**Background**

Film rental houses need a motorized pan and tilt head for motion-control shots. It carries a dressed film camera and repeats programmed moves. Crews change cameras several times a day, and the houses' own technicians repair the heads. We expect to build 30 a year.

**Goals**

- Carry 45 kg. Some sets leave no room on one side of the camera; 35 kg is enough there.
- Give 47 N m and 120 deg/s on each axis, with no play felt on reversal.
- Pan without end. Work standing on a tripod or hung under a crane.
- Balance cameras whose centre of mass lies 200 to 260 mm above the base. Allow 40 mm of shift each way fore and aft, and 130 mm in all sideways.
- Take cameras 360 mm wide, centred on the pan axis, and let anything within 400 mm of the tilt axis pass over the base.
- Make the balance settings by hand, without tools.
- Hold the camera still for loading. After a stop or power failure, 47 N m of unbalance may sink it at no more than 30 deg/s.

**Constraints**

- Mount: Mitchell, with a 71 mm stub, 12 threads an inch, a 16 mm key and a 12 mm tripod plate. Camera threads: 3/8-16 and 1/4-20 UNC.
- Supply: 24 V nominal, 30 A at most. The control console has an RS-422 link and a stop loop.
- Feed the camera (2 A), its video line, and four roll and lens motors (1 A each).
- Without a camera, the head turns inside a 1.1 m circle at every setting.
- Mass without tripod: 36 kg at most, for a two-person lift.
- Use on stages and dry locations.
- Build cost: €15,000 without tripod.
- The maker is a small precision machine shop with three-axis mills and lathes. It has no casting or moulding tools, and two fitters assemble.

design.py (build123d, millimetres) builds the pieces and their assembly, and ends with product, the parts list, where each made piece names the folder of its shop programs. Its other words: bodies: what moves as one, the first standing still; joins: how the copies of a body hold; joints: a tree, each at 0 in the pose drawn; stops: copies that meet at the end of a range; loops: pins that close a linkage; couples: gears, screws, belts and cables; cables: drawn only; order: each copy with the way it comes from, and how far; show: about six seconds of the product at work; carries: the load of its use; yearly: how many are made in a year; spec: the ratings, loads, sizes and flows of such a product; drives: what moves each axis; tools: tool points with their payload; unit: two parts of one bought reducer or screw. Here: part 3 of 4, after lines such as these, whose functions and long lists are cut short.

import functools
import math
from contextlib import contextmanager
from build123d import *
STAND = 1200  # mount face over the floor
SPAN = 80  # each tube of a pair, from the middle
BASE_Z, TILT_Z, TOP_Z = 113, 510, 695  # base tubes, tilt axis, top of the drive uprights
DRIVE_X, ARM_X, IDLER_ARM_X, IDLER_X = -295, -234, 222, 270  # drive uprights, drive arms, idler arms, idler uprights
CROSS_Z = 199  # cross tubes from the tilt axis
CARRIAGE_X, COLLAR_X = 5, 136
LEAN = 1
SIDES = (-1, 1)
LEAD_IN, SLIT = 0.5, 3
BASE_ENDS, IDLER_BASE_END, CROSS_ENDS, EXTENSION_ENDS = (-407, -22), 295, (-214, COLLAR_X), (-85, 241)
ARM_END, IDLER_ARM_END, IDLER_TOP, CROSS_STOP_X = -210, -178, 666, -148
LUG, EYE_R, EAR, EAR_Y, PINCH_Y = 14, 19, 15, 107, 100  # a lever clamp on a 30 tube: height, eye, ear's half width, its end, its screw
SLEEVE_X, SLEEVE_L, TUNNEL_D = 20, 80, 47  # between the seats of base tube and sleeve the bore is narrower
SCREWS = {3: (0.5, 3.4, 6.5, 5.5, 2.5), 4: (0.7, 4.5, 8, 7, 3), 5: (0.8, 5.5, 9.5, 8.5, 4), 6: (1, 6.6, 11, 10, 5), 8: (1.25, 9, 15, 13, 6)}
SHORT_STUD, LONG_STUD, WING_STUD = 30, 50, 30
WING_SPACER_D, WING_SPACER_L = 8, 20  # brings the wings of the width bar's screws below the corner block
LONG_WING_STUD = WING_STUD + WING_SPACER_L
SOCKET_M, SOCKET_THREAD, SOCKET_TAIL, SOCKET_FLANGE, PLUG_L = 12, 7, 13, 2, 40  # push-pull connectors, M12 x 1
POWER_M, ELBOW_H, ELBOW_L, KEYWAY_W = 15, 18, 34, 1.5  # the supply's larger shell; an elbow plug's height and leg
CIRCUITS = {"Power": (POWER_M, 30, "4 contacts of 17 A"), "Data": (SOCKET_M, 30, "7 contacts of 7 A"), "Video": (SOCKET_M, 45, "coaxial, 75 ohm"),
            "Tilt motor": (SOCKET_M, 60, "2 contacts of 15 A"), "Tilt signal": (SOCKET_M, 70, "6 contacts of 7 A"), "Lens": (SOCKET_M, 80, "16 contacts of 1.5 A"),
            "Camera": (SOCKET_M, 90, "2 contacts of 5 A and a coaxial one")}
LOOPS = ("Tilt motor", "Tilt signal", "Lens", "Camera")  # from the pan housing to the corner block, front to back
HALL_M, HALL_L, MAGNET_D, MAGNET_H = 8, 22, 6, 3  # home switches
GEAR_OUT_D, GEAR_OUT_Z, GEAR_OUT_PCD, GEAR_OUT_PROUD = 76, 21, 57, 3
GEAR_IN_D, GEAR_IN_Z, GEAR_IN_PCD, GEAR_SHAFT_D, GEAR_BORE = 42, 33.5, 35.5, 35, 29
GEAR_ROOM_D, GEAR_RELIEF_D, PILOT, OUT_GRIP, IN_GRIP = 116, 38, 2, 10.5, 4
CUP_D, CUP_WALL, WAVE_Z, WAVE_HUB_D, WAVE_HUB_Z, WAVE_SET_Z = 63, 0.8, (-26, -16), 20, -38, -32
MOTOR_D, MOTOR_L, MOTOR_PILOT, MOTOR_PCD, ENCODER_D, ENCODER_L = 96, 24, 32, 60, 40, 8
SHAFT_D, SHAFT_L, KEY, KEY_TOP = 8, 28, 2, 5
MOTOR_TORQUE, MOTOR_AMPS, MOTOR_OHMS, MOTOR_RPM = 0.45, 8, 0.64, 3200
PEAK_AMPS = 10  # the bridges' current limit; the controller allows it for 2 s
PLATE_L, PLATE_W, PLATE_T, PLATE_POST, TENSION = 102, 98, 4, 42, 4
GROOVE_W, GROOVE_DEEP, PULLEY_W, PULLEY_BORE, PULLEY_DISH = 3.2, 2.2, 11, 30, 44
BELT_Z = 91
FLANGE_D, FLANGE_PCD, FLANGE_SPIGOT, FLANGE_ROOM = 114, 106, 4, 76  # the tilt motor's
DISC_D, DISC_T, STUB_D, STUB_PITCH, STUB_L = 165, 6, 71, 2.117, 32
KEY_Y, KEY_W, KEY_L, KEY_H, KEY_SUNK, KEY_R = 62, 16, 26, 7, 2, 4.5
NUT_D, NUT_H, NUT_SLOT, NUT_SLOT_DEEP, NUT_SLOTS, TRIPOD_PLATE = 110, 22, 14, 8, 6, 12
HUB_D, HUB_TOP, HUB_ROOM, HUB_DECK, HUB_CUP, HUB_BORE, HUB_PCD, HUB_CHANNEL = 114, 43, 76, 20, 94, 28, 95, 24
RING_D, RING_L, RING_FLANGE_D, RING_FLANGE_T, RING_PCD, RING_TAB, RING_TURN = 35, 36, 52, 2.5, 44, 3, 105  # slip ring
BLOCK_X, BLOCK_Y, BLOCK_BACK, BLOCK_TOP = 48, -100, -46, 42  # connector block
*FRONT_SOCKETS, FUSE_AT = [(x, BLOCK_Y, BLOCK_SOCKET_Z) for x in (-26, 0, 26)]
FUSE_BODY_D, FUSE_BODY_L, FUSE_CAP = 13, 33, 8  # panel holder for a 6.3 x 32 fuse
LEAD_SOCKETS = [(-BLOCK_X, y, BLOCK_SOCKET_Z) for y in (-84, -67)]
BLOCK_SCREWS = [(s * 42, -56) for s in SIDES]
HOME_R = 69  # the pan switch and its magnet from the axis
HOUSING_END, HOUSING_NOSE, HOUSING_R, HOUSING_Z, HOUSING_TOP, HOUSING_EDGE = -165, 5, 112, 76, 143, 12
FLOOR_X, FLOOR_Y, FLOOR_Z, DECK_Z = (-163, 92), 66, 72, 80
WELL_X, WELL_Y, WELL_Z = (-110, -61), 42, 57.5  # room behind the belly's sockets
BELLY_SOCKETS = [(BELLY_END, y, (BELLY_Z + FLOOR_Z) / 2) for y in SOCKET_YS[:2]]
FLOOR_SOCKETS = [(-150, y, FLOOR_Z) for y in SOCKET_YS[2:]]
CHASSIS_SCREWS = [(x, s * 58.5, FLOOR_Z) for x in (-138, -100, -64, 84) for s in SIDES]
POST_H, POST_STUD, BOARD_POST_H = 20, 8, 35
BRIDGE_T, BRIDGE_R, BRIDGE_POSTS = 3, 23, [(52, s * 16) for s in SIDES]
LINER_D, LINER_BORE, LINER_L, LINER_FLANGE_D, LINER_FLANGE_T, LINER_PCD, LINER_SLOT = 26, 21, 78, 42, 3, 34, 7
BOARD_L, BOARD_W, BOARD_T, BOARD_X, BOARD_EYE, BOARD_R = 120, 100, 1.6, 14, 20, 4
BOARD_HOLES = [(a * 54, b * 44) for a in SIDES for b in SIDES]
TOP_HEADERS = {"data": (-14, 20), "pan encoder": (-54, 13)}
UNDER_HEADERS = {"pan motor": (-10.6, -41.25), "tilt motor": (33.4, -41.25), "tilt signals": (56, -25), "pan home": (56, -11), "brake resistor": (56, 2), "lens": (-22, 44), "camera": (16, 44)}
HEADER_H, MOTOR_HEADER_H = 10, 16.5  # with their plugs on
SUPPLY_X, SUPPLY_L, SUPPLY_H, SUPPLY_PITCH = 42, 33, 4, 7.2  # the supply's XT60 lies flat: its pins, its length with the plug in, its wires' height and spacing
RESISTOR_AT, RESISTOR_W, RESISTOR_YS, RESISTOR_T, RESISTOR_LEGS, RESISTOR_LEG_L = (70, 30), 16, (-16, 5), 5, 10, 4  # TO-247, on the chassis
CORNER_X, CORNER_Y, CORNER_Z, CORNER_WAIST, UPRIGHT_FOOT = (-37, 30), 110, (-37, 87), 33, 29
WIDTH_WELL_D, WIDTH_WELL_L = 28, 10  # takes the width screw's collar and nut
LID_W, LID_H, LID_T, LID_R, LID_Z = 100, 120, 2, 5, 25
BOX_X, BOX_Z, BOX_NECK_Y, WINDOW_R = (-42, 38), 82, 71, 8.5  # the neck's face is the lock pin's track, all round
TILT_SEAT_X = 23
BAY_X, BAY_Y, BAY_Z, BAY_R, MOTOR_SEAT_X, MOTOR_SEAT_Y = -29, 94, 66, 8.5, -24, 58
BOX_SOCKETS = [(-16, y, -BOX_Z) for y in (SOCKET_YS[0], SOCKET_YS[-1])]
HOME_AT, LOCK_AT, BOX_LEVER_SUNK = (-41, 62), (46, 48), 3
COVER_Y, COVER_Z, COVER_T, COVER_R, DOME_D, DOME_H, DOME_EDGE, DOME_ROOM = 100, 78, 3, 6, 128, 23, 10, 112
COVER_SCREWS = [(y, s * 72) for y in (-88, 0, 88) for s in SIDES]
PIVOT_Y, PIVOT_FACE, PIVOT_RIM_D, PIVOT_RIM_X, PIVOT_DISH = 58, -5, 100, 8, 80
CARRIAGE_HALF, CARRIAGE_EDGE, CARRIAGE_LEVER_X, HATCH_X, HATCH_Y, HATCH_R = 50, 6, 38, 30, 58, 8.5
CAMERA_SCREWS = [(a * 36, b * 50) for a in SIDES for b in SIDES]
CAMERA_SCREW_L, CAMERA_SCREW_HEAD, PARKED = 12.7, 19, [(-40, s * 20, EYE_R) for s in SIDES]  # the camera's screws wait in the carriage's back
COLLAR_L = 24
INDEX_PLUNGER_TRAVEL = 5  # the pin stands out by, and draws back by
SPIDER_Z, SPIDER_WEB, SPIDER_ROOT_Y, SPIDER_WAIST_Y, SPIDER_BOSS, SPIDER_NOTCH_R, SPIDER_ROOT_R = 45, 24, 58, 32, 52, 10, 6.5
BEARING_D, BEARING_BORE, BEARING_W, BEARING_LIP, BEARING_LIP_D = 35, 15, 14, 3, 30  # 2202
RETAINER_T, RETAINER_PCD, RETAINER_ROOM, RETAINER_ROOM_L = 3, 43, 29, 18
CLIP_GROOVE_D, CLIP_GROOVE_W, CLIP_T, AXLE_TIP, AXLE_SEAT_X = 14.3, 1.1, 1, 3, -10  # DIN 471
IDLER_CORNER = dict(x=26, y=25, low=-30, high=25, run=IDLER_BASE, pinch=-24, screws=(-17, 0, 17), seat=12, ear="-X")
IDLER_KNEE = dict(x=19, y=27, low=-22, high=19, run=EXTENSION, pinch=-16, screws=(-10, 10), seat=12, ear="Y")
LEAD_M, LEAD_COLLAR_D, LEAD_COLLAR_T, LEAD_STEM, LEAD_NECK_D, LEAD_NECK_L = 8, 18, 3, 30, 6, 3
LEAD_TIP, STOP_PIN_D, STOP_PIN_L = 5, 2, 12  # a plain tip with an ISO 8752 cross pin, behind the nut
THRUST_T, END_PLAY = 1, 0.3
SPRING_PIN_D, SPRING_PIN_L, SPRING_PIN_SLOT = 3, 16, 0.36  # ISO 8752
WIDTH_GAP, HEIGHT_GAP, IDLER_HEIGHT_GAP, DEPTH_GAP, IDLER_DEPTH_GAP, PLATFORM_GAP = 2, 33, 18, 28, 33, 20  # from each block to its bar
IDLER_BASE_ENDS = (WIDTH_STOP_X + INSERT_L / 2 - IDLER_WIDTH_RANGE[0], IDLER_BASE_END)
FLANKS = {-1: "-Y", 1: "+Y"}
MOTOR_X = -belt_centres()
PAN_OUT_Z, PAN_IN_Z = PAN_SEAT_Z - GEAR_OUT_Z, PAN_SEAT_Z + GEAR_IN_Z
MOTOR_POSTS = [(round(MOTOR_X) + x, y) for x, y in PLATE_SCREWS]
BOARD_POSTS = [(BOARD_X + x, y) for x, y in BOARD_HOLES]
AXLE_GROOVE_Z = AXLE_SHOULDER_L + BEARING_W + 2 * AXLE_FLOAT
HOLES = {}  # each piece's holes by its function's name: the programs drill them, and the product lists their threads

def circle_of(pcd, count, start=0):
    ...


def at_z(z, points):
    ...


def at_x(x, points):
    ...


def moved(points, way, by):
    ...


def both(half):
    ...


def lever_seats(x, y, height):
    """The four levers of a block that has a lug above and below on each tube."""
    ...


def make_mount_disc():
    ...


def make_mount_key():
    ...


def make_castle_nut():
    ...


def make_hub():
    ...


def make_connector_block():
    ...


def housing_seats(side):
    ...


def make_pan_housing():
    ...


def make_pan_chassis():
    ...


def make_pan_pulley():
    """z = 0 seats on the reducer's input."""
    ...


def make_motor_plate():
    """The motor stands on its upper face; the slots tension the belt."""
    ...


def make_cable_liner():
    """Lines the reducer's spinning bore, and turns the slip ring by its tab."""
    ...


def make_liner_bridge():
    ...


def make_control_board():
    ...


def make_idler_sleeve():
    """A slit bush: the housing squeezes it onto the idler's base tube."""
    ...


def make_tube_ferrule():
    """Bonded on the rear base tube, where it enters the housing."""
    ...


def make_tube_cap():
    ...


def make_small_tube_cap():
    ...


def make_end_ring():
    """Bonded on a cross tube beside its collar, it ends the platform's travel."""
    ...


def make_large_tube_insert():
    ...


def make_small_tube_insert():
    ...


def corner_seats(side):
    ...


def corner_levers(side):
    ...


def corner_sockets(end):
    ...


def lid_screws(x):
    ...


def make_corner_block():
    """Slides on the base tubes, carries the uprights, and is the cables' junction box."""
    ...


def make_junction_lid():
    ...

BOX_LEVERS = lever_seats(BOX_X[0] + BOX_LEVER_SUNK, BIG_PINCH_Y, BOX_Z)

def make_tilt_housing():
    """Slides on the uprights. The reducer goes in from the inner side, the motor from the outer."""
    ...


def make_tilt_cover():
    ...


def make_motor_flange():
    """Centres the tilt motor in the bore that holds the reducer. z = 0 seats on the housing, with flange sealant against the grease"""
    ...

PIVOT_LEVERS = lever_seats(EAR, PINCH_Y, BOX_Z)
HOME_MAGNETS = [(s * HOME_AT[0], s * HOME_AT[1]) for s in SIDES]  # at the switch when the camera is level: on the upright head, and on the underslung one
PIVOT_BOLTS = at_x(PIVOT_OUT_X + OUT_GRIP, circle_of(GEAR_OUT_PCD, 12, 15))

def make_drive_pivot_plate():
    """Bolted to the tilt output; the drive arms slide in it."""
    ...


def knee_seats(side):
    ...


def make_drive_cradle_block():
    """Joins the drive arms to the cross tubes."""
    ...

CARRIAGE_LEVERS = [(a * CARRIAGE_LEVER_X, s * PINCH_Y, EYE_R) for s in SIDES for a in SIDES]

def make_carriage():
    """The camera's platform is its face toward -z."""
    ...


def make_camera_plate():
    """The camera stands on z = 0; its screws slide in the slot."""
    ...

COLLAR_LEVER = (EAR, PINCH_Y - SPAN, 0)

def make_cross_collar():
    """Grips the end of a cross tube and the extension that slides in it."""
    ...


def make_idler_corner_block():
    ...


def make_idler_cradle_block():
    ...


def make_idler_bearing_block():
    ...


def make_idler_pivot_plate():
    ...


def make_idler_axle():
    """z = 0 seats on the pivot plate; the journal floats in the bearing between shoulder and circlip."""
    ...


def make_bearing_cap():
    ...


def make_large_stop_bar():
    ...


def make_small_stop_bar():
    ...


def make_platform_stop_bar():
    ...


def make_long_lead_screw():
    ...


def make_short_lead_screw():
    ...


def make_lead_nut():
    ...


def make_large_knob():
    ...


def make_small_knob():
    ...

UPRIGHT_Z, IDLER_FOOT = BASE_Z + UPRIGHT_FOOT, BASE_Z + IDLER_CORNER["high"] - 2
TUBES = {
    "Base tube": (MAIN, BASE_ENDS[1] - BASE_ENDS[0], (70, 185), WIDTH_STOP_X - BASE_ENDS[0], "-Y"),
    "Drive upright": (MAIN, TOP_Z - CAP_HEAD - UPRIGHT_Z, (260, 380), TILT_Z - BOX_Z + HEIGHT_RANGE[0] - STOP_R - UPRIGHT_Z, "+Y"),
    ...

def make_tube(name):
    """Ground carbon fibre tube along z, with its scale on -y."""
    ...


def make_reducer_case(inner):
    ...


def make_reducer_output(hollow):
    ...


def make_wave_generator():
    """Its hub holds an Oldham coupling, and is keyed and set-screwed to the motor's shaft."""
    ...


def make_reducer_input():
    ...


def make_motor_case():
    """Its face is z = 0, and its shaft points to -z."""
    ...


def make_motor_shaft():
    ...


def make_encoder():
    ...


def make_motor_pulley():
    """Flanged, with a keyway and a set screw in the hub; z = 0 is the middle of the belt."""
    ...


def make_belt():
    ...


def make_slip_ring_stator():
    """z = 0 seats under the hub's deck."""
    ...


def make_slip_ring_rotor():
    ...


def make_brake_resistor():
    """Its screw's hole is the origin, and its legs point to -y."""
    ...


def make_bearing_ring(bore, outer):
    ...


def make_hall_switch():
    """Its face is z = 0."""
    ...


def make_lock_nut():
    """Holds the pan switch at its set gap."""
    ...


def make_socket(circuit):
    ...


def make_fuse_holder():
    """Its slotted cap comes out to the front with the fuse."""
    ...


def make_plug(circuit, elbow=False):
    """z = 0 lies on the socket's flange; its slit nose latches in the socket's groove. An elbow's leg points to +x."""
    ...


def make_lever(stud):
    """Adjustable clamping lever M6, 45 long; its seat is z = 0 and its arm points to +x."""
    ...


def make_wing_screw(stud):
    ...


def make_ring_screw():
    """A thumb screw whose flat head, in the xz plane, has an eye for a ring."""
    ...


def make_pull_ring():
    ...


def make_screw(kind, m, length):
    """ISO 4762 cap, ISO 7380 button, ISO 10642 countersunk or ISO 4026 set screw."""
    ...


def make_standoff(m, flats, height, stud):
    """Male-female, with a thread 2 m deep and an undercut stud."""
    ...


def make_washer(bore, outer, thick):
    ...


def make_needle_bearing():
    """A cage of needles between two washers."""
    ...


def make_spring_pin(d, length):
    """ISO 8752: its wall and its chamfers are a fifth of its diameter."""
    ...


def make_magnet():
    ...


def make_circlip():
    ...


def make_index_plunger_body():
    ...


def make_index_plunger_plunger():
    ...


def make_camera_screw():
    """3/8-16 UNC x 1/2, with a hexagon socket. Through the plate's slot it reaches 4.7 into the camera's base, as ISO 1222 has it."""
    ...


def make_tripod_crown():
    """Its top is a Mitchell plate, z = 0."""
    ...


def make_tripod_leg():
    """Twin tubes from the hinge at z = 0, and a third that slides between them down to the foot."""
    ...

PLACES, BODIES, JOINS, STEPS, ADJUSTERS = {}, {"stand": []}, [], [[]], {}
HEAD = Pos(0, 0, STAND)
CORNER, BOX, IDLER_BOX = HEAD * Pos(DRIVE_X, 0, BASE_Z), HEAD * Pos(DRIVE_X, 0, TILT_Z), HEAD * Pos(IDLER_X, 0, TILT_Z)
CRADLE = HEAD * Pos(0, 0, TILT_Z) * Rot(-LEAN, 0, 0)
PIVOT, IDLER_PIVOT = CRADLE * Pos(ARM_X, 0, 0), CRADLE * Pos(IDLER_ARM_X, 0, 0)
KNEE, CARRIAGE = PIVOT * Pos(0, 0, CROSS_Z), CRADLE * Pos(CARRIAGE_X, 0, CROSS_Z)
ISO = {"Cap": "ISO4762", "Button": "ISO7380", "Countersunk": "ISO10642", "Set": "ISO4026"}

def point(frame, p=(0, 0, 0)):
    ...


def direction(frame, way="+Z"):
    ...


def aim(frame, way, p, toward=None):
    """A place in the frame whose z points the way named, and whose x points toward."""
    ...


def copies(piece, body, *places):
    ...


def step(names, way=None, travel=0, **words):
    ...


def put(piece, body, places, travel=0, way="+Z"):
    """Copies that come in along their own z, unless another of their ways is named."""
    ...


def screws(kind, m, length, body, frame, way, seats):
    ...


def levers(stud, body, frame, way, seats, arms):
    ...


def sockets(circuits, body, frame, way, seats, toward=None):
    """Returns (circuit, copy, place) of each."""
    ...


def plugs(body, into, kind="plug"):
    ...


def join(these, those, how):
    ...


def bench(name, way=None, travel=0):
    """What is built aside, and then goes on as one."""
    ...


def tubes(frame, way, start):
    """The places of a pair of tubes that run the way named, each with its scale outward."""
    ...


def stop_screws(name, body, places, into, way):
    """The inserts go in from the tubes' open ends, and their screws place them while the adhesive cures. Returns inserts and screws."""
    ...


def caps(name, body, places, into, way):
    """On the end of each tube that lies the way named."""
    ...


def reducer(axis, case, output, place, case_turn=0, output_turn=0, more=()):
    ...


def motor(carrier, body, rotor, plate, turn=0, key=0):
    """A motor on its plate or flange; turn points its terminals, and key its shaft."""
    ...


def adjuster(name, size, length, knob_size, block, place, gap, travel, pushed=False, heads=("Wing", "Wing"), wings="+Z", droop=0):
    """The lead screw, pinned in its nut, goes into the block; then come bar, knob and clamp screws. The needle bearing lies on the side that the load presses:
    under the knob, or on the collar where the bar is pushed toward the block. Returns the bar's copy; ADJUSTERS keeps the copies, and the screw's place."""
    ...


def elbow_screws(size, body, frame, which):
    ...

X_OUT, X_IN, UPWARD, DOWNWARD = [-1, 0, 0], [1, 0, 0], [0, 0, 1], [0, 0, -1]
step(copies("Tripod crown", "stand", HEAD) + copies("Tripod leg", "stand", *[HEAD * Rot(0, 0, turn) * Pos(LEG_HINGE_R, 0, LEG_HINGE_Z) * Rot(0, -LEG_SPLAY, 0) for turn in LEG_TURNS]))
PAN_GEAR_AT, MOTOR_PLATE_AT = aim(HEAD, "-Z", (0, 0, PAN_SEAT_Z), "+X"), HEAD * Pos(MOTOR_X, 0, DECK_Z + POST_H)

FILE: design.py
BRIDGE_AT, BOARD_AT = HEAD * Pos(0, 0, DECK_Z + POST_H), HEAD * Pos(BOARD_X, 0, DECK_Z + BOARD_POST_H)
with bench("pan unit", UPWARD, 60):
    put("Pan chassis", "yoke", [HEAD])
    reducer("Pan", "yoke", "stand", PAN_GEAR_AT, more=copies("Pan reducer input", "pan input", PAN_GEAR_AT))
    put("Pan pulley", "pan input", [HEAD * Pos(0, 0, PAN_IN_Z)], 20)
    screws("Cap", 3, 8, "pan input", HEAD, "+Z", at_z(PAN_IN_Z + IN_GRIP, circle_of(GEAR_IN_PCD, 6)))
    belly_sockets, floor_sockets = sockets(LOOPS[:2], "yoke", HEAD, "-X", BELLY_SOCKETS), sockets(LOOPS[2:], "yoke", HEAD, "-Z", FLOOR_SOCKETS, "-X")
    put("Hall switch", "yoke", [aim(HEAD, "-Z", (-HOME_R, 0, HUB_TOP + LEAD_IN))], 30)
    put("Lock nut", "yoke", [HEAD * Pos(-HOME_R, 0, WELL_Z) * Rot(0, 0, 90)], 30)
    put("Standoff M4", "yoke", [HEAD * Pos(x, y, DECK_Z) for x, y in MOTOR_POSTS + BRIDGE_POSTS], 20)
    put("Standoff M3", "yoke", [HEAD * Pos(x, y, DECK_Z) for x, y in BOARD_POSTS], 20)
    put("Brake resistor", "yoke", [HEAD * Pos(*RESISTOR_AT, DECK_Z)], 50)
    screws("Cap", 3, 10, "yoke", HEAD, "+Z", [(*RESISTOR_AT, DECK_Z + RESISTOR_T)])
    with bench("pan motor", UPWARD, 50):
        PAN_MOTOR_AT = motor("Motor plate", "yoke", "pan rotor", MOTOR_PLATE_AT)
        pulley_at = HEAD * Pos(MOTOR_X, 0, BELT_Z)
        put("Motor pulley", "pan rotor", [pulley_at], 30, "-Z")
        screws("Set", 4, 5, "pan rotor", pulley_at, "+Y", [(0, (SHAFT_D - 0.02) / 2 + 5, -PULLEY_W)])
    step(copies("Belt", "yoke", HEAD * Pos(0, 0, BELT_Z) * Rot(0, 0, 180)), in_place="wound")  # an endless belt, hung on the small pulley and slipped over the large one
    put("Washer M4", "yoke", [HEAD * Pos(x, y, DECK_Z + POST_H + PLATE_T) for x, y in MOTOR_POSTS], 40)
    screws("Cap", 4, 12, "yoke", HEAD, "+Z", at_z(DECK_Z + POST_H + PLATE_T + 0.8, MOTOR_POSTS))
    put("Liner bridge", "yoke", [BRIDGE_AT], 40)
    screws("Cap", 4, 10, "yoke", BRIDGE_AT, "+Z", at_z(BRIDGE_T, BRIDGE_POSTS))
    put("Cable liner", "yoke", [BRIDGE_AT * Pos(0, 0, BRIDGE_T)], 100)
    screws("Cap", 3, 6, "yoke", BRIDGE_AT, "+Z", at_z(BRIDGE_T + LINER_FLANGE_T, circle_of(LINER_PCD, 3)))
    put("Hub", "stand", [HEAD], 30, "-Z")
    screws("Cap", 4, 16, "stand", HEAD, "-Z", at_z(PAN_OUT_Z - OUT_GRIP, circle_of(GEAR_OUT_PCD, 12)))
    RING_AT = HEAD * Pos(0, 0, HUB_DECK)
    step(copies("Slip ring stator", "stand", RING_AT) + copies("Slip ring rotor", "yoke", RING_AT), DOWNWARD, 40)
    screws("Cap", 3, 8, "stand", RING_AT, "-Z", at_z(-RING_FLANGE_T, circle_of(RING_PCD, 3, RING_TURN)))
    # the slip ring's leads now stand out of the liner: they pass the board's eye, and all plugs go in before the housing closes over them
    put("Control board", "yoke", [BOARD_AT], 40)
    screws("Button", 3, 6, "yoke", BOARD_AT, "+Z", at_z(BOARD_T, BOARD_HOLES))
    housing = put("Pan housing", "yoke", [HEAD], 80)
    screws("Cap", 5, 12, "yoke", HEAD, "-Z", CHASSIS_SCREWS)
    with bench("connector block", [0, -1, 0], 70):
        connector_block = put("Connector block", "stand", [HEAD])
        join(put("Magnet", "stand", [HEAD * Pos(0, -HOME_R, BLOCK_TOP - MAGNET_H)], 10), connector_block, "glue")
        sockets(("Video", "Data"), "stand", HEAD, "-Y", FRONT_SOCKETS)
        put("Fuse holder", "stand", [aim(HEAD, "-Y", FUSE_AT)], FUSE_BODY_L + 5)
        lead_sockets = sockets(("Power", "Data"), "stand", HEAD, "-X", LEAD_SOCKETS)
    with bench("mount", DOWNWARD, 50):
        put("Mount disc", "stand", [HEAD])
        put("Mount key", "stand", [HEAD * Pos(0, KEY_Y, KEY_SUNK - KEY_H)], 40, "-Z")
        screws("Countersunk", 4, 10, "stand", HEAD, "+Z", [(0, KEY_Y + 4, DISC_T)])
    screws("Countersunk", 5, 16, "stand", HEAD, "-Z", at_z(0, circle_of(HUB_PCD, 6)))
    screws("Countersunk", 4, 16, "stand", HEAD, "-Z", at_z(0, BLOCK_SCREWS))
put("Castle nut", "stand", [aim(HEAD, "-Z", (0, 0, -TRIPOD_PLATE), "+X")], 90)

# ---- base tubes
base_places = tubes(HEAD, "+X", (BASE_ENDS[0], 0, BASE_Z))
base_tubes = put("Base tube", "yoke", base_places, 200, "-Z")
join(put("Tube ferrule", "yoke", [aim(HEAD, "-X", (HOUSING_END, SPAN, BASE_Z))], 270), base_tubes[1:], "glue")
width_inserts, width_stops = stop_screws("Base tube", "yoke", base_places, base_tubes, "-Z")
sleeves = put("Idler sleeve", "yoke", [aim(HEAD, "+X", (SLEEVE_X, s * SPAN, BASE_Z), "-Z") for s in SIDES], 100)
join(base_tubes + sleeves, housing, "clamp")

# ---- the drive column
with bench("drive corner", X_OUT, 180):
    corner = put("Corner block", "column", [CORNER])
    under_sockets, over_sockets = sockets(LOOPS, "column", CORNER, "-Z", corner_sockets(0)), sockets(LOOPS, "column", CORNER, "+Z", corner_sockets(1))
    put("Junction lid", "column", [aim(CORNER, "+X", (CORNER_X[1] - LID_T, 0, LID_Z), "+Y")], 10)
    screws("Button", 3, 8, "column", CORNER, "+X", lid_screws(CORNER_X[1]))
width_bar = adjuster("width", "Large", "Short", "Large", "column", aim(CORNER, "-X", (CORNER_X[0] - WIDTH_GAP, 0, 0), "-Z"), WIDTH_GAP + WIDTH_WELL_L, 110, heads=("Long", "Long"))
base_caps = caps("Base tube", "yoke", base_places, base_tubes, "-Z")
upright_places = tubes(HEAD, "+Z", (DRIVE_X, 0, UPRIGHT_Z))
uprights = put("Drive upright", "column", upright_places, 70)
join(uprights, corner, "clamp")
for s in SIDES:
    screws("Cap", 5, 30, "column", CORNER, FLANKS[s], corner_seats(s))
    levers(LONG_STUD, "column", CORNER, FLANKS[s], corner_levers(s), [(0.1, 0, 1), (-0.1, 0, 1)])
_, height_stops = stop_screws("Drive upright", "column", upright_places, uprights, "+Z")

# ---- the tilt unit
TILT_GEAR_AT = aim(BOX, "+X", (TILT_SEAT_X, 0, 0), "+Y")
LOCK_PLACE = aim(PIVOT, "+X", (PIVOT_FACE, *LOCK_AT))
with bench("tilt unit", UPWARD, 280):
    box = put("Tilt housing", "tilt box", [BOX])
    reducer("Tilt", "tilt box", "pivots", TILT_GEAR_AT, 15, 15 - LEAN)
    put("Hall switch", "tilt box", [aim(BOX, "+X", (BOX_X[1], *HOME_AT))], 30)
    box_sockets = sockets(LOOPS[:2], "tilt box", BOX, "-Z", BOX_SOCKETS)
    with bench("tilt motor", X_OUT, 60):
        TILT_MOTOR_AT = motor("Motor flange", "tilt box", "tilt input", aim(BOX, "-X", (MOTOR_SEAT_X, 0, 0), "+Y"), 90, -90)
        put("Tilt reducer input", "tilt input", [TILT_GEAR_AT], 25)
        screws("Set", 4, 5, "tilt input", TILT_GEAR_AT, "+Y", [(0, (SHAFT_D - 0.02) / 2 + 5, WAVE_SET_Z)])
    screws("Cap", 4, 12, "tilt box", BOX, "-X", at_x(MOTOR_SEAT_X - PLATE_T, circle_of(FLANGE_PCD, 4, 45)))
    put("Tilt cover", "tilt box", [aim(BOX, "-X", (BOX_X[0], 0, 0), "+Y")], 30)
    screws("Button", 3, 8, "tilt box", BOX, "-X", at_x(BOX_X[0] - COVER_T, COVER_SCREWS))
    with bench("drive pivot", X_IN, 20):
        pivot = put("Drive pivot plate", "pivots", [PIVOT])
        join(put("Magnet", "pivots", [aim(PIVOT, "-X", p) for p in at_x(MAGNET_H - EYE_R, HOME_MAGNETS)], 10), pivot, "glue")
    screws("Cap", 4, 16, "pivots", PIVOT, "+X", PIVOT_BOLTS)
    screws("Button", 8, 8, "pivots", PIVOT, "+X", [(PIVOT_BOLTS[0][0], 0, 0)])
    step(copies("Lock body", "pivots", LOCK_PLACE) + copies("Lock pin", "lock pin", LOCK_PLACE * Pos(0, 0, INDEX_PLUNGER_TRAVEL)), X_IN, 30)  # drawn back
levers(LONG_STUD, "tilt box", BOX, "-X", BOX_LEVERS, [(0, 0.45, 1), (0, 0.45, 1), (0, -0.3, 1), (0, -0.3, -1)])
height_bar = adjuster("height", "Large", "Long", "Large", "tilt box", aim(BOX, "+Z", (0, 0, BOX_Z + HEIGHT_GAP), "-X"), HEIGHT_GAP, 120, heads=("Wing", "Ring"), droop=20)
upright_caps = caps("Drive upright", "column", upright_places, uprights, "+Z")

# ---- the idler column
IDLER_CORNER_AT = HEAD * Pos(IDLER_X, 0, BASE_Z)
AXLE_AT, BEARING_AT = aim(IDLER_PIVOT, "+X", (EYE_R, 0, 0), "+Y"), aim(IDLER_BOX, "+X", (BEARING_LIP - EYE_R, 0, 0), "+Y")
with bench("idler column", X_IN, 290):
    idler_corner = put("Idler corner block", "idler column", [IDLER_CORNER_AT])
    idler_bases = put("Idler base tube", "idler column", tubes(HEAD, "+X", (IDLER_BASE_ENDS[0], 0, BASE_Z)), 60, "-Z")
    elbow_screws(IDLER_CORNER, "idler column", IDLER_CORNER_AT, 0)
    idler_places = [aim(HEAD, "+Z", (IDLER_X, s * SPAN, IDLER_FOOT), "+Y") for s in SIDES]  # their scales face +x
    idler_uprights = put("Idler upright", "idler column", idler_places, 60)
    elbow_screws(IDLER_CORNER, "idler column", IDLER_CORNER_AT, 1)
    join(idler_bases + idler_uprights, idler_corner, "clamp")
    _, idler_height_stops = stop_screws("Idler upright", "idler column", idler_places, idler_uprights, "+Z")
    with bench("idler pivot", UPWARD, 220):
        idler_box = put("Idler bearing block", "idler box", [IDLER_BOX])
        step(copies("Bearing outer ring", "idler box", BEARING_AT) + copies("Bearing inner ring", "idler pivot", BEARING_AT), X_IN, 45)
        put("Idler axle", "idler pivot", [AXLE_AT], 40, "-Z")
        join(put("Circlip", "idler pivot", [AXLE_AT * Pos(0, 0, AXLE_GROOVE_Z + 0.05)], 25), ["Idler axle-1"], "snap")
        put("Bearing cap", "idler box", [aim(IDLER_BOX, "+X", (EYE_R, 0, 0), "+Y")], 30)
        screws("Button", 3, 8, "idler box", IDLER_BOX, "+X", at_x(EYE_R + RETAINER_T, circle_of(RETAINER_PCD, 4, 45)))
        idler_pivot = put("Idler pivot plate", "idler pivot", [IDLER_PIVOT], 20, "-X")
        screws("Cap", 8, 30, "idler pivot", IDLER_PIVOT, "-X", [(AXLE_SEAT_X, 0, 0)])
    idler_height_bar = adjuster("idler height", "Small", "Short", "Small", "idler box", aim(IDLER_BOX, "+Z", (0, 0, SPIDER_Z + IDLER_HEIGHT_GAP), "+X"), IDLER_HEIGHT_GAP, 140,
                                wings="+Y")
    idler_upright_caps = caps("Idler upright", "idler column", idler_places, idler_uprights, "+Z")
    levers(SHORT_STUD, "idler box", IDLER_BOX, "+X", lever_seats(EAR, PINCH_Y, SPIDER_Z), [(0, 0, -1), (0, 0.7, -1), (0, 0.3, -1), (0, 0.2, 1)])
for s in SIDES:
    screws("Cap", 5, 30, "yoke", HEAD, FLANKS[s], housing_seats(s))

# ---- the cradle
IDLER_KNEE_AT = IDLER_PIVOT * Pos(0, 0, CROSS_Z) * Rot(180, 0, 0)

with bench("cradle", direction(CRADLE), 320):
    knee = put("Drive cradle block", "cradle", [KNEE])
    arm_places, cross_places = tubes(PIVOT, "+Z", (0, 0, ARM_END)), tubes(CRADLE, "+X", (CROSS_ENDS[0], 0, CROSS_Z))
    arms = put("Drive arm", "cradle", arm_places, 60, "-Z")
    crosses = put("Cross tube", "cradle", cross_places, 70)
    join(arms + crosses, knee, "clamp")
    for s in SIDES:
        screws("Cap", 4, 20, "cradle", KNEE, FLANKS[s], knee_seats(s))
    _, depth_stops = stop_screws("Drive arm", "cradle", arm_places, arms, "-Z")
    _, platform_stops = stop_screws("Cross tube", "cradle", cross_places, crosses, "+Z")
    with bench("platform", X_IN, 200):
        carriage = put("Carriage", "platform", [CARRIAGE])
        put("Camera plate", "platform", [CARRIAGE * Pos(0, 0, -EYE_R)], 20, "-Z")
        screws("Countersunk", 4, 16, "platform", CARRIAGE, "-Z", at_z(-EYE_R, CAMERA_SCREWS))
        put("Camera screw", "platform", [CARRIAGE * Pos(*seat) for seat in PARKED], 45)
    levers(SHORT_STUD, "platform", CARRIAGE, "+Z", CARRIAGE_LEVERS, [(-0.2, 1, 0), (-1, 0.4, 0), (0.5, -1, 0), (0.4, -1, 0)])
    platform_bar = adjuster("platform", "Platform", "Short", "Large", "platform", aim(CARRIAGE, "+X", (CARRIAGE_HALF + PLATFORM_GAP, 0, 0), "+Z"), PLATFORM_GAP, 120,
                            heads=("Ring", "Wing"), wings="+Y")
    collar_places = [aim(CRADLE, "-X", (COLLAR_X, s * SPAN, CROSS_Z), "+Z") for s in SIDES]
    end_rings = put("End ring", "cradle", [place * Pos(0, 0, COLLAR_L / 2) for place in collar_places], 30, "-Z")
    join(end_rings, crosses, "glue")
    collars = put("Cross collar", "cradle", collar_places, 30, "-Z")
    extensions = put("Cross extension", "idler cradle", tubes(CRADLE, "+X", (EXTENSION_ENDS[0], 0, CROSS_Z)), 250)
    for place, arm in zip(collar_places, ((0, -1, 0.1), (0, -1, 0.2))):
        levers(SHORT_STUD, "cradle", place, "+X", [COLLAR_LEVER], [arm])
    join(crosses, collars, "clamp")
    idler_knee = put("Idler cradle block", "idler cradle", [IDLER_KNEE_AT], 50, "+X")
    elbow_screws(IDLER_KNEE, "idler cradle", IDLER_KNEE_AT, 0)
    idler_arm_places = tubes(IDLER_PIVOT, "+Z", (0, 0, IDLER_ARM_END))
    idler_arms = put("Idler arm", "idler cradle", idler_arm_places, 60, "-Z")
    elbow_screws(IDLER_KNEE, "idler cradle", IDLER_KNEE_AT, 1)
    join(extensions + idler_arms, idler_knee, "clamp")
    _, idler_depth_stops = stop_screws("Idler arm", "idler cradle", idler_arm_places, idler_arms, "-Z")
levers(SHORT_STUD, "pivots", PIVOT, "+X", PIVOT_LEVERS, [(0, 0.1, 1), (0, 0.1, -1), (0, 0.25, 1), (0, 0, -1)])
depth_bar = adjuster("depth", "Small", "Long", "Large", "pivots", aim(PIVOT, "-Z", (0, 0, -BOX_Z - DEPTH_GAP), "+X"), DEPTH_GAP, 150, pushed=True)
idler_depth_bar = adjuster("idler depth", "Small", "Long", "Small", "idler pivot", aim(IDLER_PIVOT, "-Z", (0, 0, -SPIDER_Z - IDLER_DEPTH_GAP), "-X"), IDLER_DEPTH_GAP, 150,
                           pushed=True, wings="+Y")
levers(SHORT_STUD, "idler pivot", IDLER_PIVOT, "-X", lever_seats(-EAR, PINCH_Y, SPIDER_Z), [(0, -1, 0.8), (0, -0.2, 1), (0, -0.3, -1), (0, -0.3, 1)])
# with every clamp open, the cradle hangs by these four caps on the bars, and the bars stand on their lead screws
arm_caps = caps("Drive arm", "cradle", arm_places, arms, "-Z")
idler_arm_caps = caps("Idler arm", "idler cradle", idler_arm_places, idler_arms, "-Z")

# ---- plugs
plugs("stand", lead_sockets)
plugs("yoke", belly_sockets)
plugs("yoke", floor_sockets, "elbow plug")
plugs("column", under_sockets + over_sockets[:2])
plugs("tilt box", box_sockets)


def placed(piece, shape):
    return [place * shape for place in PLACES[piece]]


if __name__ == "__main__":
    assembly = Compound(children=[
        *placed("Tripod crown", make_tripod_crown()),  # Tripod crown
        *placed("Tripod leg", make_tripod_leg()),  # Tripod leg
        *placed("Pan chassis", make_pan_chassis()),  # Pan chassis
        *placed("Pan reducer case", make_reducer_case(GEAR_SHAFT_D)),  # Pan reducer case
        *placed("Pan reducer output", make_reducer_output(hollow=True)),  # Pan reducer output
        *placed("Pan reducer input", make_reducer_input()),  # Pan reducer input
        *placed("Pan pulley", make_pan_pulley()),  # Pan pulley
        *placed("Power socket", make_socket("Power")),  # Power socket
        *placed("Data socket", make_socket("Data")),  # Data socket
        *placed("Video socket", make_socket("Video")),  # Video socket
        *placed("Tilt motor socket", make_socket("Tilt motor")),  # Tilt motor socket
        *placed("Tilt signal socket", make_socket("Tilt signal")),  # Tilt signal socket
        *placed("Lens socket", make_socket("Lens")),  # Lens socket
        *placed("Camera socket", make_socket("Camera")),  # Camera socket
        *placed("Hall switch", make_hall_switch()),  # Hall switch
        *placed("Lock nut", make_lock_nut()),  # Lock nut
        *placed("Standoff M4", make_standoff(4, 7, POST_H, POST_STUD)),  # Standoff M4
        *placed("Standoff M3", make_standoff(3, 5.5, BOARD_POST_H, 6)),  # Standoff M3
        *placed("Motor plate", make_motor_plate()),  # Motor plate
        *placed("Motor case", make_motor_case()),  # Motor case
        *placed("Motor shaft", make_motor_shaft()),  # Motor shaft
        *placed("Encoder", make_encoder()),  # Encoder
        *placed("Motor pulley", make_motor_pulley()),  # Motor pulley
        *placed("Belt", make_belt()),  # Belt
        *placed("Washer M4", make_washer(4.3, 9, 0.8)),  # Washer M4
        *placed("Liner bridge", make_liner_bridge()),  # Liner bridge
        *placed("Cable liner", make_cable_liner()),  # Cable liner
        *placed("Control board", make_control_board()),  # Control board
        *placed("Brake resistor", make_brake_resistor()),  # Brake resistor
        *placed("Pan housing", make_pan_housing()),  # Pan housing
        *placed("Hub", make_hub()),  # Hub
        *placed("Slip ring stator", make_slip_ring_stator()),  # Slip ring stator
        *placed("Slip ring rotor", make_slip_ring_rotor()),  # Slip ring rotor
        *placed("Connector block", make_connector_block()),  # Connector block
        *placed("Magnet", make_magnet()),  # Magnet
        *placed("Fuse holder", make_fuse_holder()),  # Fuse holder
        *placed("Mount disc", make_mount_disc()),  # Mount disc
        *placed("Mount key", make_mount_key()),  # Mount key
        *placed("Castle nut", make_castle_nut()),  # Castle nut
        *placed("Base tube", make_tube("Base tube")),  # Base tube
        *placed("Tube ferrule", make_tube_ferrule()),  # Tube ferrule
        *placed("Large tube insert", make_large_tube_insert()),  # Large tube insert
        *placed("Tube cap", make_tube_cap()),  # Tube cap
        *placed("Small tube cap", make_small_tube_cap()),  # Small tube cap
        *placed("Idler sleeve", make_idler_sleeve()),  # Idler sleeve
        *placed("Corner block", make_corner_block()),  # Corner block
        *placed("Junction lid", make_junction_lid()),  # Junction lid
        *placed("Lead nut", make_lead_nut()),  # Lead nut
        *placed("Short lead screw", make_short_lead_screw()),  # Short lead screw
        *placed("Thrust washer", make_washer(8.1, LEAD_COLLAR_D, THRUST_T)),  # Thrust washer
        *placed("Large stop bar", make_large_stop_bar()),  # Large stop bar
        *placed("Large knob", make_large_knob()),  # Large knob
        *placed("Spring pin", make_spring_pin(SPRING_PIN_D, SPRING_PIN_L)),  # Spring pin
        *placed("Stop pin", make_spring_pin(STOP_PIN_D, STOP_PIN_L)),  # Stop pin
        *placed("Needle bearing", make_needle_bearing()),  # Needle bearing
        *placed("Drive upright", make_tube("Drive upright")),  # Drive upright
        *placed("Long lever", make_lever(LONG_STUD)),  # Long lever
        *placed("Tilt housing", make_tilt_housing()),  # Tilt housing
        *placed("Tilt reducer case", make_reducer_case(CUP_D)),  # Tilt reducer case
        *placed("Tilt reducer output", make_reducer_output(hollow=False)),  # Tilt reducer output
        *placed("Tilt reducer input", make_wave_generator()),  # Tilt reducer input
        *placed("Motor flange", make_motor_flange()),  # Motor flange
        *placed("Tilt cover", make_tilt_cover()),  # Tilt cover
        *placed("Drive pivot plate", make_drive_pivot_plate()),  # Drive pivot plate
        *placed("Lock body", make_index_plunger_body()),  # Lock body
        *placed("Lock pin", make_index_plunger_plunger()),  # Lock pin
        *placed("Long lead screw", make_long_lead_screw()),  # Long lead screw
        *placed("Wing screw", make_wing_screw(WING_STUD)),  # Wing screw
        *placed("Long wing screw", make_wing_screw(LONG_WING_STUD)),  # Long wing screw
        *placed("Wing spacer", make_washer(SCREWS[5][1], WING_SPACER_D, WING_SPACER_L)),  # Wing spacer
        *placed("Ring screw", make_ring_screw()),  # Ring screw
        *placed("Pull ring", make_pull_ring()),  # Pull ring
        *placed("Idler corner block", make_idler_corner_block()),  # Idler corner block
        *placed("Idler base tube", make_tube("Idler base tube")),  # Idler base tube
        *placed("Idler upright", make_tube("Idler upright")),  # Idler upright
        *placed("Idler bearing block", make_idler_bearing_block()),  # Idler bearing block
        *placed("Bearing outer ring", make_bearing_ring(23.1, BEARING_D)),  # Bearing outer ring
        *placed("Bearing inner ring", make_bearing_ring(BEARING_BORE, 23)),  # Bearing inner ring
        *placed("Idler axle", make_idler_axle()),  # Idler axle
        *placed("Circlip", make_circlip()),  # Circlip
        *placed("Bearing cap", make_bearing_cap()),  # Bearing cap
        *placed("Idler pivot plate", make_idler_pivot_plate()),  # Idler pivot plate
        *placed("Small stop bar", make_small_stop_bar()),  # Small stop bar
        *placed("Platform stop bar", make_platform_stop_bar()),  # Platform stop bar
        *placed("Small knob", make_small_knob()),  # Small knob
        *placed("Short lever", make_lever(SHORT_STUD)),  # Short lever
        *placed("Drive cradle block", make_drive_cradle_block()),  # Drive cradle block
        *placed("Drive arm", make_tube("Drive arm")),  # Drive arm
        *placed("Cross tube", make_tube("Cross tube")),  # Cross tube
        *placed("Small tube insert", make_small_tube_insert()),  # Small tube insert
        *placed("Carriage", make_carriage()),  # Carriage
        *placed("Camera plate", make_camera_plate()),  # Camera plate
        *placed("Camera screw", make_camera_screw()),  # Camera screw
        *placed("End ring", make_end_ring()),  # End ring
        *placed("Cross collar", make_cross_collar()),  # Cross collar
        *placed("Cross extension", make_tube("Cross extension")),  # Cross extension
        *placed("Idler cradle block", make_idler_cradle_block()),  # Idler cradle block
        *placed("Idler arm", make_tube("Idler arm")),  # Idler arm
        *placed("Power plug", make_plug("Power")),  # Power plug
        *placed("Data plug", make_plug("Data")),  # Data plug
        *placed("Tilt motor plug", make_plug("Tilt motor")),  # Tilt motor plug
        *placed("Tilt signal plug", make_plug("Tilt signal")),  # Tilt signal plug
        *placed("Lens plug", make_plug("Lens")),  # Lens plug
        *placed("Camera plug", make_plug("Camera")),  # Camera plug
        *placed("Lens elbow plug", make_plug("Lens", elbow=True)),  # Lens elbow plug
        *placed("Camera elbow plug", make_plug("Camera", elbow=True)),  # Camera elbow plug
        *placed("Button screw M3x6", make_screw("Button", 3, 6)),  # Button screw M3x6
        *placed("Button screw M3x8", make_screw("Button", 3, 8)),  # Button screw M3x8
        *placed("Button screw M8x8", make_screw("Button", 8, 8)),  # Button screw M8x8
        *placed("Cap screw M3x6", make_screw("Cap", 3, 6)),  # Cap screw M3x6
        *placed("Cap screw M3x8", make_screw("Cap", 3, 8)),  # Cap screw M3x8
        *placed("Cap screw M3x10", make_screw("Cap", 3, 10)),  # Cap screw M3x10
        *placed("Cap screw M4x10", make_screw("Cap", 4, 10)),  # Cap screw M4x10
        *placed("Cap screw M4x12", make_screw("Cap", 4, 12)),  # Cap screw M4x12
        *placed("Cap screw M4x16", make_screw("Cap", 4, 16)),  # Cap screw M4x16
        *placed("Cap screw M4x20", make_screw("Cap", 4, 20)),  # Cap screw M4x20
        *placed("Cap screw M5x12", make_screw("Cap", 5, 12)),  # Cap screw M5x12
        *placed("Cap screw M5x30", make_screw("Cap", 5, 30)),  # Cap screw M5x30
        *placed("Cap screw M8x30", make_screw("Cap", 8, 30)),  # Cap screw M8x30
        *placed("Countersunk screw M4x10", make_screw("Countersunk", 4, 10)),  # Countersunk screw M4x10
        *placed("Countersunk screw M4x16", make_screw("Countersunk", 4, 16)),  # Countersunk screw M4x16
        *placed("Countersunk screw M5x16", make_screw("Countersunk", 5, 16)),  # Countersunk screw M5x16
        *placed("Set screw M4x5", make_screw("Set", 4, 5)),  # Set screw M4x5
    ])


# ================================================================ cables
def cable(d, finish, first, last, *stretches):
    """Stretches are (body, frame, points); first and last are the ways in which it sets out and arrives, in their frames."""
    spots = [(body, Vector(point(frame, p))) for body, frame, points in stretches for p in points]
    ways = [((b - a).normalized() + (c - b).normalized()).normalized() for (_, a), (_, b), (_, c) in zip(spots, spots[1:], spots[2:])]
    ways = [direction(stretches[0][1], first), *[[round(v, 3) for v in way] for way in ways], direction(stretches[-1][1], last)]
    return {"d": d, "finish": finish, "through": [[body, list(p), way] for (body, p), way in zip(spots, ways)]}


def tail(way, seat):
    """Where the wires leave the back of a socket."""
    return moved([seat], way, -SOCKET_TAIL)[0]


def boot(way, seat):
    """Where the cable leaves the plug in a socket."""
    return moved([seat], way, SOCKET_FLANGE + PLUG_L)[0]


def elbow_boot(seat):
    return seat[0] - ELBOW_L, seat[1], seat[2] - SOCKET_FLANGE - ELBOW_H


def header(name, dx=0, dy=0):
    """Where the wires leave the plug in one of the board's upright headers."""
    on_top, high = name in TOP_HEADERS, MOTOR_HEADER_H if name.endswith("motor") else HEADER_H
    x, y = (TOP_HEADERS if on_top else UNDER_HEADERS)[name]
    return BOARD_X + x + dx, y + dy, DECK_Z + BOARD_POST_H + (BOARD_T + high if on_top else -high)


def to_slip_ring(x, first, *points, finish="grey plastic"):
    foot = HUB_DECK - RING_L
    return cable(2.7, finish, first, "+Z", ("stand", HEAD, [*points, (x, -46, 14), (x, -32, 13), (x, -22, 2), (x, -23, foot), (x, -14, foot - 9), (x, -5, foot)]))


BLACK, GREY, RED, BLUE = "black rubber", "grey rubber", "red plastic", "blue plastic"
FUSE_SIDE, FUSE_END = [moved([FUSE_AT], "+Y", deep)[0] for deep in (FUSE_BODY_L - 12, FUSE_BODY_L + 1)]
TERMINALS = [(30, s * 14, MOTOR_L + 4) for s in SIDES]
ENCODER_PLUG = (ENCODER_D / 2 + 4, 0, MOTOR_L + 4)
SUPPLY_Z = DECK_Z + BOARD_POST_H + BOARD_T + SUPPLY_H
LENS_AMPS, CAMERA_AMPS, LOGIC_AMPS = 1, 2, 0.5
SUPPLY_PEAK = 2 * PEAK_AMPS + 4 * LENS_AMPS + CAMERA_AMPS + LOGIC_AMPS
# Rails: VM, 24 V (15 to 35), 22.5 A with every channel at its rating and 26.5 A for 2 s, from the battery or mains unit by the power lead (2.5 mm2, two 17 A contacts a pole),
#   the slow 25 A fuse in the connector block, a 30 A ring for each pole, 2.5 mm2 PTFE wire and the XT60 plug J1; MOSFET Q12 in the return blocks a reversed supply;
#   12 V and 5 V, 0.5 A each, from the board's converters: the first for the stop loop, the second for encoders and home switches; 3.3 V, 0.2 A, for the controller and the serial link.
# Pan motor: a synchronous bridge of four MOSFETs, held to 10 A by comparator U13, through relay K1 and two wires from J3.
# Pan encoder: timer inputs of U3, from J4. Pan home switch: input of U3, from J7.
# Tilt motor: the same bridge and relay K2, from J5 by the belly, the first loop, the corner block and the first riser.
# Tilt encoder and tilt home switch: inputs of U3, from J6 by the second loop and the second riser.
# Roll and lens motors: bridges U8 to U11, 1 A each, with inputs for the roll's encoder and the lens motors' potentiometers, from J8 by the third loop to the third socket on the corner block.
# Camera power, 2 A behind a 3 A fuse, and video: J9, by the fourth loop to the fourth socket. The video goes down by its own ring to the first front socket; the second doubles the serial link.
#   The camera's and the lens motors' own leads hang in a loop from these two sockets; with them on, the controller's limits keep the tilt within their slack.
# Data: RS-422 transceiver U12, from J2 by the slip ring and the data lead; TVS arrays D9 and D10 clamp its two pairs at J2.
# Braking: above 37 V a chopper puts the 10 ohm resistor on the chassis across VM, by J11.
# The stop loop goes to the data socket on the side only: the front one's two loop contacts are not wired, so that nothing plugged in there can bridge the button.
# Stop: the console's button opens a loop in the data lead. That takes the gate drivers' supply away, switches the lens bridges off, and drops K1 and K2, which short each motor
#   through 0.47 ohm, as they do when the supply fails. Neither axis has a holding brake: a balanced camera stays, and one that is 47 N m out of balance should sink at 26 degrees a second or less, which is to be tested.
CABLES = [
    # power lead and data lead, down to the floor
    cable(7, BLACK, "-X", "-X", ("stand", HEAD, [boot("-X", LEAD_SOCKETS[0]), (-116, -82, 10), (-137, -73, -25), (-162, -66, -62), (-215, -60, -150), (-262, -60, -235), (-290, -60, -340),
                                                 (-315, -55, -600), (-335, -50, 70 - STAND), (-420, -40, 3.5 - STAND)])),
    cable(5, GREY, "-X", "-X", ("stand", HEAD, [boot("-X", LEAD_SOCKETS[1]), (-114, -64, 9), (-137, -53, -27), (-161, -46, -64), (-213, -38, -152), (-260, -38, -240), (-288, -38, -345),
                                                (-313, -32, -600), (-333, -25, 70 - STAND), (-420, -10, 3 - STAND)])),
    # the connector block's sockets to the slip ring; the supply's plus goes through the fuse
    cable(2.7, RED, "+X", "+X", ("stand", HEAD, [tail("-X", LEAD_SOCKETS[0]), (-20, -81, 29), (2, -79, 30), moved([FUSE_SIDE], "-X", FUSE_BODY_D / 2)[0]])),
    to_slip_ring(8, "-X", FUSE_END, (12, -60, 17), finish=RED),
    to_slip_ring(-4, "+X", tail("-X", LEAD_SOCKETS[0]), (-12, -76, 17), finish=BLACK),
    to_slip_ring(-8, "+X", tail("-X", LEAD_SOCKETS[1]), (-16, -63, 17)),
    to_slip_ring(0, "+Y", tail("-Y", FRONT_SOCKETS[0]), (-14, -73, 25), (-2, -63, 17)),
    to_slip_ring(4, "+Y", tail("-Y", FRONT_SOCKETS[1]), (3, -66, 16)),
    # the slip ring to the board
    *[cable(2.7, finish, "+Z", "+X", ("yoke", HEAD, [(-4, y, HUB_DECK + 11), (-5, y, 104), (0, y, 117.5), (12, y, SUPPLY_Z), (BOARD_X + SUPPLY_X - SUPPLY_L, y, SUPPLY_Z)]))
      for y, finish in zip(both(SUPPLY_PITCH / 2), (BLACK, RED))],
    cable(3, BLUE, "+Z", "-Z", ("yoke", HEAD, [(4, 0, HUB_DECK + 11), (3, 0, 110), (1, 0, 126), (0, 10, 136), header("data")])),
    # pan motor, encoder and home switch; brake resistor
    *[cable(2, finish, "+X", "+Z", ("yoke", PAN_MOTOR_AT, [(x + 6, y, z - 2)]),
            ("yoke", HEAD, [*points, (-52, -33 + by, 113), (-42, -33 + by, 107), (-26, -36 + by, 98), (-8, -42 + by, 90), header("pan motor", -by)]))
      for (x, y, z), finish, by, points in zip(TERMINALS, (RED, BLACK), (-2, 2), ([(-53, -21, 127)], [(-51, 4, 130), (-49, -16, 125)]))],
    cable(2.5, BLUE, "+X", "-Z", ("yoke", PAN_MOTOR_AT, [ENCODER_PLUG]), ("yoke", HEAD, [(-51, 7, 136), header("pan encoder")])),
    cable(2, BLUE, "+Z", "+Z", ("yoke", HEAD, [(-HOME_R, 0, HUB_TOP + LEAD_IN + HALL_L), (-67, -10, 77), (-58, -25, 83), (-42, -31, 83), (-20, -46, 82), (20, -46, 82), (56, -30, 86), (68, -15, 94), header("pan home")])),
    *[cable(1.6, RED, "-Y", "+Z", ("yoke", HEAD, [(RESISTOR_AT[0] + s * RESISTOR_LEGS / 2, RESISTOR_AT[1] + RESISTOR_YS[0] - RESISTOR_LEG_L, DECK_Z + RESISTOR_T / 2),
                                                  (RESISTOR_AT[0] + s * 3.5, 2 + s, 91), header("brake resistor", dy=s * 1.25)])) for s in SIDES],
    # the board to the sockets under the housing
    cable(3.5, RED, "+X", "+Z", ("yoke", HEAD, [tail("-X", BELLY_SOCKETS[0]), (-84, -33, 73), (-64, -35, 86), (-42, -37, 88), (-20, -48, 87), (10, -48, 85), (34, -45, 85), header("tilt motor")])),
    cable(3.5, BLUE, "+X", "+Z", ("yoke", HEAD, [tail("-X", BELLY_SOCKETS[1]), (-84, -19, 69), (-66, -30, 83), (-44, -32, 87), (-20, -39, 87), (10, -39, 87), (40, -35, 88), (64, -29, 94), header("tilt signals")])),
    cable(3.5, GREY, "+Z", "+Z", ("yoke", HEAD, [tail("-Z", FLOOR_SOCKETS[0]), (-140, 16, 96), (-112, 28, 93), (-60, 31, 92), (-36, 37, 91), (-16, 42, 93), header("lens")])),
    cable(3.5, BLACK, "+Z", "+Z", ("yoke", HEAD, [tail("-Z", FLOOR_SOCKETS[1]), (-139, 33, 96), (-112, 34, 93), (-60, 35, 86), (-36, 38, 86), (0, 46, 88), (22, 44, 92), header("camera")])),
    # Four loops to the corner block, slack for the width setting. They leave level, over the fixed plugs, and drop 200 from the pan axis; a lead in any fixed socket stays within 165
    cable(7, GREY, "-X", "+Z", ("yoke", HEAD, [boot("-X", BELLY_SOCKETS[0]), (-191, -36, 43), (-212, -48, -5)]), ("column", HEAD, [(-256, -58, -33), (-292, -45, -6)]), ("column", CORNER, [boot("-Z", corner_sockets(0)[0])])),
    cable(6, GREY, "-X", "+Z", ("yoke", HEAD, [boot("-X", BELLY_SOCKETS[1]), (-193, -13, 43), (-215, -22, -4)]), ("column", HEAD, [(-258, -30, -31), (-293, -20, -5)]), ("column", CORNER, [boot("-Z", corner_sockets(0)[1])])),
    *[cable(7, BLACK, "-X", "+Z", ("yoke", HEAD, [elbow_boot(seat), (-209, seat[1] + 6, 38), (-224, seat[1] + 24, -4)]),
            ("column", HEAD, [(-259, seat[1] + 34, -30), (-292, seat[1] + 12, -4)]), ("column", CORNER, [boot("-Z", socket)]))
      for seat, socket in zip(FLOOR_SOCKETS, corner_sockets(0)[2:])],
    # through the corner block
    *[cable(4, GREY, "+Z", "+Z", ("column", CORNER, [tail("-Z", low), tail("+Z", high)])) for low, high in zip(corner_sockets(0), corner_sockets(1))],
    # two risers to the tilt housing, slack for the height setting
    cable(6, GREY, "+Z", "+Z", ("column", CORNER, [boot("+Z", corner_sockets(1)[0]), (-18, -33, 160), (-62, -18, 172)]), ("tilt box", BOX, [(-76, -2, -198), (-62, -18, -172), (-30, -30, -158), boot("-Z", BOX_SOCKETS[0])])),
    cable(6, GREY, "+Z", "+Z", ("column", CORNER, [boot("+Z", corner_sockets(1)[1]), (-16, -12, 163), (-66, 2, 174)]), ("tilt box", BOX, [(-86, 16, -197), (-70, 24, -170), (-32, 30, -158), boot("-Z", BOX_SOCKETS[1])])),
    # tilt motor, encoder and home switch
    *[cable(2, finish, "+Z", "-X", ("tilt box", BOX, [tail("-Z", BOX_SOCKETS[0]), (-21, -29, -61), (-33, middle - 12, -56), (-46, middle - 2, -50), (-56, middle, -45)]), ("tilt box", TILT_MOTOR_AT, [(x + 6, y, z - 1)]))
      for (x, y, z), finish, middle in zip(TERMINALS, (RED, BLACK), (6, -14))],
    cable(2.5, BLUE, "+Z", "-X", ("tilt box", BOX, [tail("-Z", BOX_SOCKETS[1]), (-21, 30, -58), (-34, 22, -54), (-47, 14, -50), (-56, 3, -44)]), ("tilt box", TILT_MOTOR_AT, [ENCODER_PLUG])),
    cable(2, BLUE, "-X", "-Z", ("tilt box", BOX, [(BOX_X[1] - HALL_L, *HOME_AT), (-20, *HOME_AT), (-37, -24, 58), (-38, 25, 52), (-38, 54, 10), (-38, 48, -35), (-30, 38, -56), (-20, 33, -60), tail("-Z", BOX_SOCKETS[1])])),
]


# ================================================================ the product
def thread(d, pitch, start, end, male=False):
    return {"male": male, "d": d, "pitch": pitch, "from": [round(v, 3) for v in start], "to": [round(v, 3) for v in end]}


def stud(d, pitch, top, tip):
    return thread(d, pitch, (0, 0, top), (0, 0, tip), True)


def thread_ring(m, points, z0, z1):
    return [thread(m, SCREWS[m][0], (x, y, z0), (x, y, z1)) for x, y in points]


def made(name, material="aluminium 6061-T6", finish="#1e1f23 anodised", more=()):
    folder = name.lower().replace(" ", "_")
    taps = [thread(h["d"], h["pitch"], p, moved([p], h["way"], -h["depth"])[0]) for h in HOLES.get("make_" + folder, []) if h["kind"] == "tap" for p in h["points"]]
    return {name: {"folder": folder, "material": material, "finish": finish, **({"threads": [*taps, *more]} if taps or more else {})}}


def bought(name, what, material, finish, grams, *threads, **words):
    return {name: {"bought": what, "material": material, "finish": finish, "grams": grams, **({"threads": list(threads)} if threads else {}), **words}}


def bought_tube(name):
    (outer, bore), length, _, stop, _ = TUBES[name]
    what = f"carbon fibre tube {outer} x {bore}, ground, cut to {length:g}, with scale" + (", cross-drilled" if stop else "")
    return bought(name, what, "carbon fibre epoxy", "#3c3f44 plastic", round(math.pi / 4 * (outer ** 2 - bore ** 2) * length * 1.55e-3))


def bought_reducer(axis, what, grams, *input_threads):
    return {**bought(f"{axis} reducer case", what, "alloy steel", "grey steel", grams[0]),
            **bought(f"{axis} reducer output", what, "bearing steel", "bright steel", grams[1], *thread_ring(4, circle_of(GEAR_OUT_PCD, 12), GEAR_OUT_Z, GEAR_OUT_Z - 7)),
            **bought(f"{axis} reducer input", what, "alloy steel", "bright steel", grams[2], *input_threads)}


def bought_connector(name):
    circuit = next(c for c in CIRCUITS if name.startswith(c))
    (shell, angle, contacts), kind = CIRCUITS[circuit], name[len(circuit) + 1:]
    insert, bulk = f"two keys at {angle} degrees, {contacts}", (shell / SOCKET_M) ** 2
    if kind == "socket":
        return bought(name, f"push-pull panel socket M{shell}x1, {insert}", "brass", "chrome", round(9 * bulk), stud(shell, 1, 0, -SOCKET_THREAD))
    return bought(name, f"push-pull cable {kind} {shell}, {insert}", "brass", "chrome", round((19 if kind == "plug" else 26) * bulk))


def standard_screw(name):
    kind, _, size = name.split()
    return {"bought": f"{ISO[kind]} {size}", "finish": "blackened steel" if name.startswith("Button screw M3") or name == "Cap screw M4x16" else "stainless steel"}


IN_STAINLESS, IN_BRASS, BARE = dict(material="stainless steel 303", finish="stainless steel"), dict(material="brass C360", finish="brass"), dict(finish="aluminium")
MOTOR = f"flat DC servo motor 24 V 150 W, {MOTOR_TORQUE} N m at {MOTOR_AMPS} A and {MOTOR_RPM} rpm, {MOTOR_OHMS} ohm, 20 A peak, sealed bearings, with incremental encoder 2000 lines and index, 5 V, open collector"
RING_SCREW = f"thumb screw M5 x {WING_STUD} with pull ring, stainless"
RING, BEARING = "capsule slip ring 35 x 36, 2 x 30 A, 12 x 2 A and video", "self-aligning ball bearing 2202-2RS, 15 x 35 x 14"
LOCK, TRIPOD = "index plunger M10x1, pin 5, travel 5, with rest position", "tall film tripod with Mitchell plate and leg stops, 100 kg"
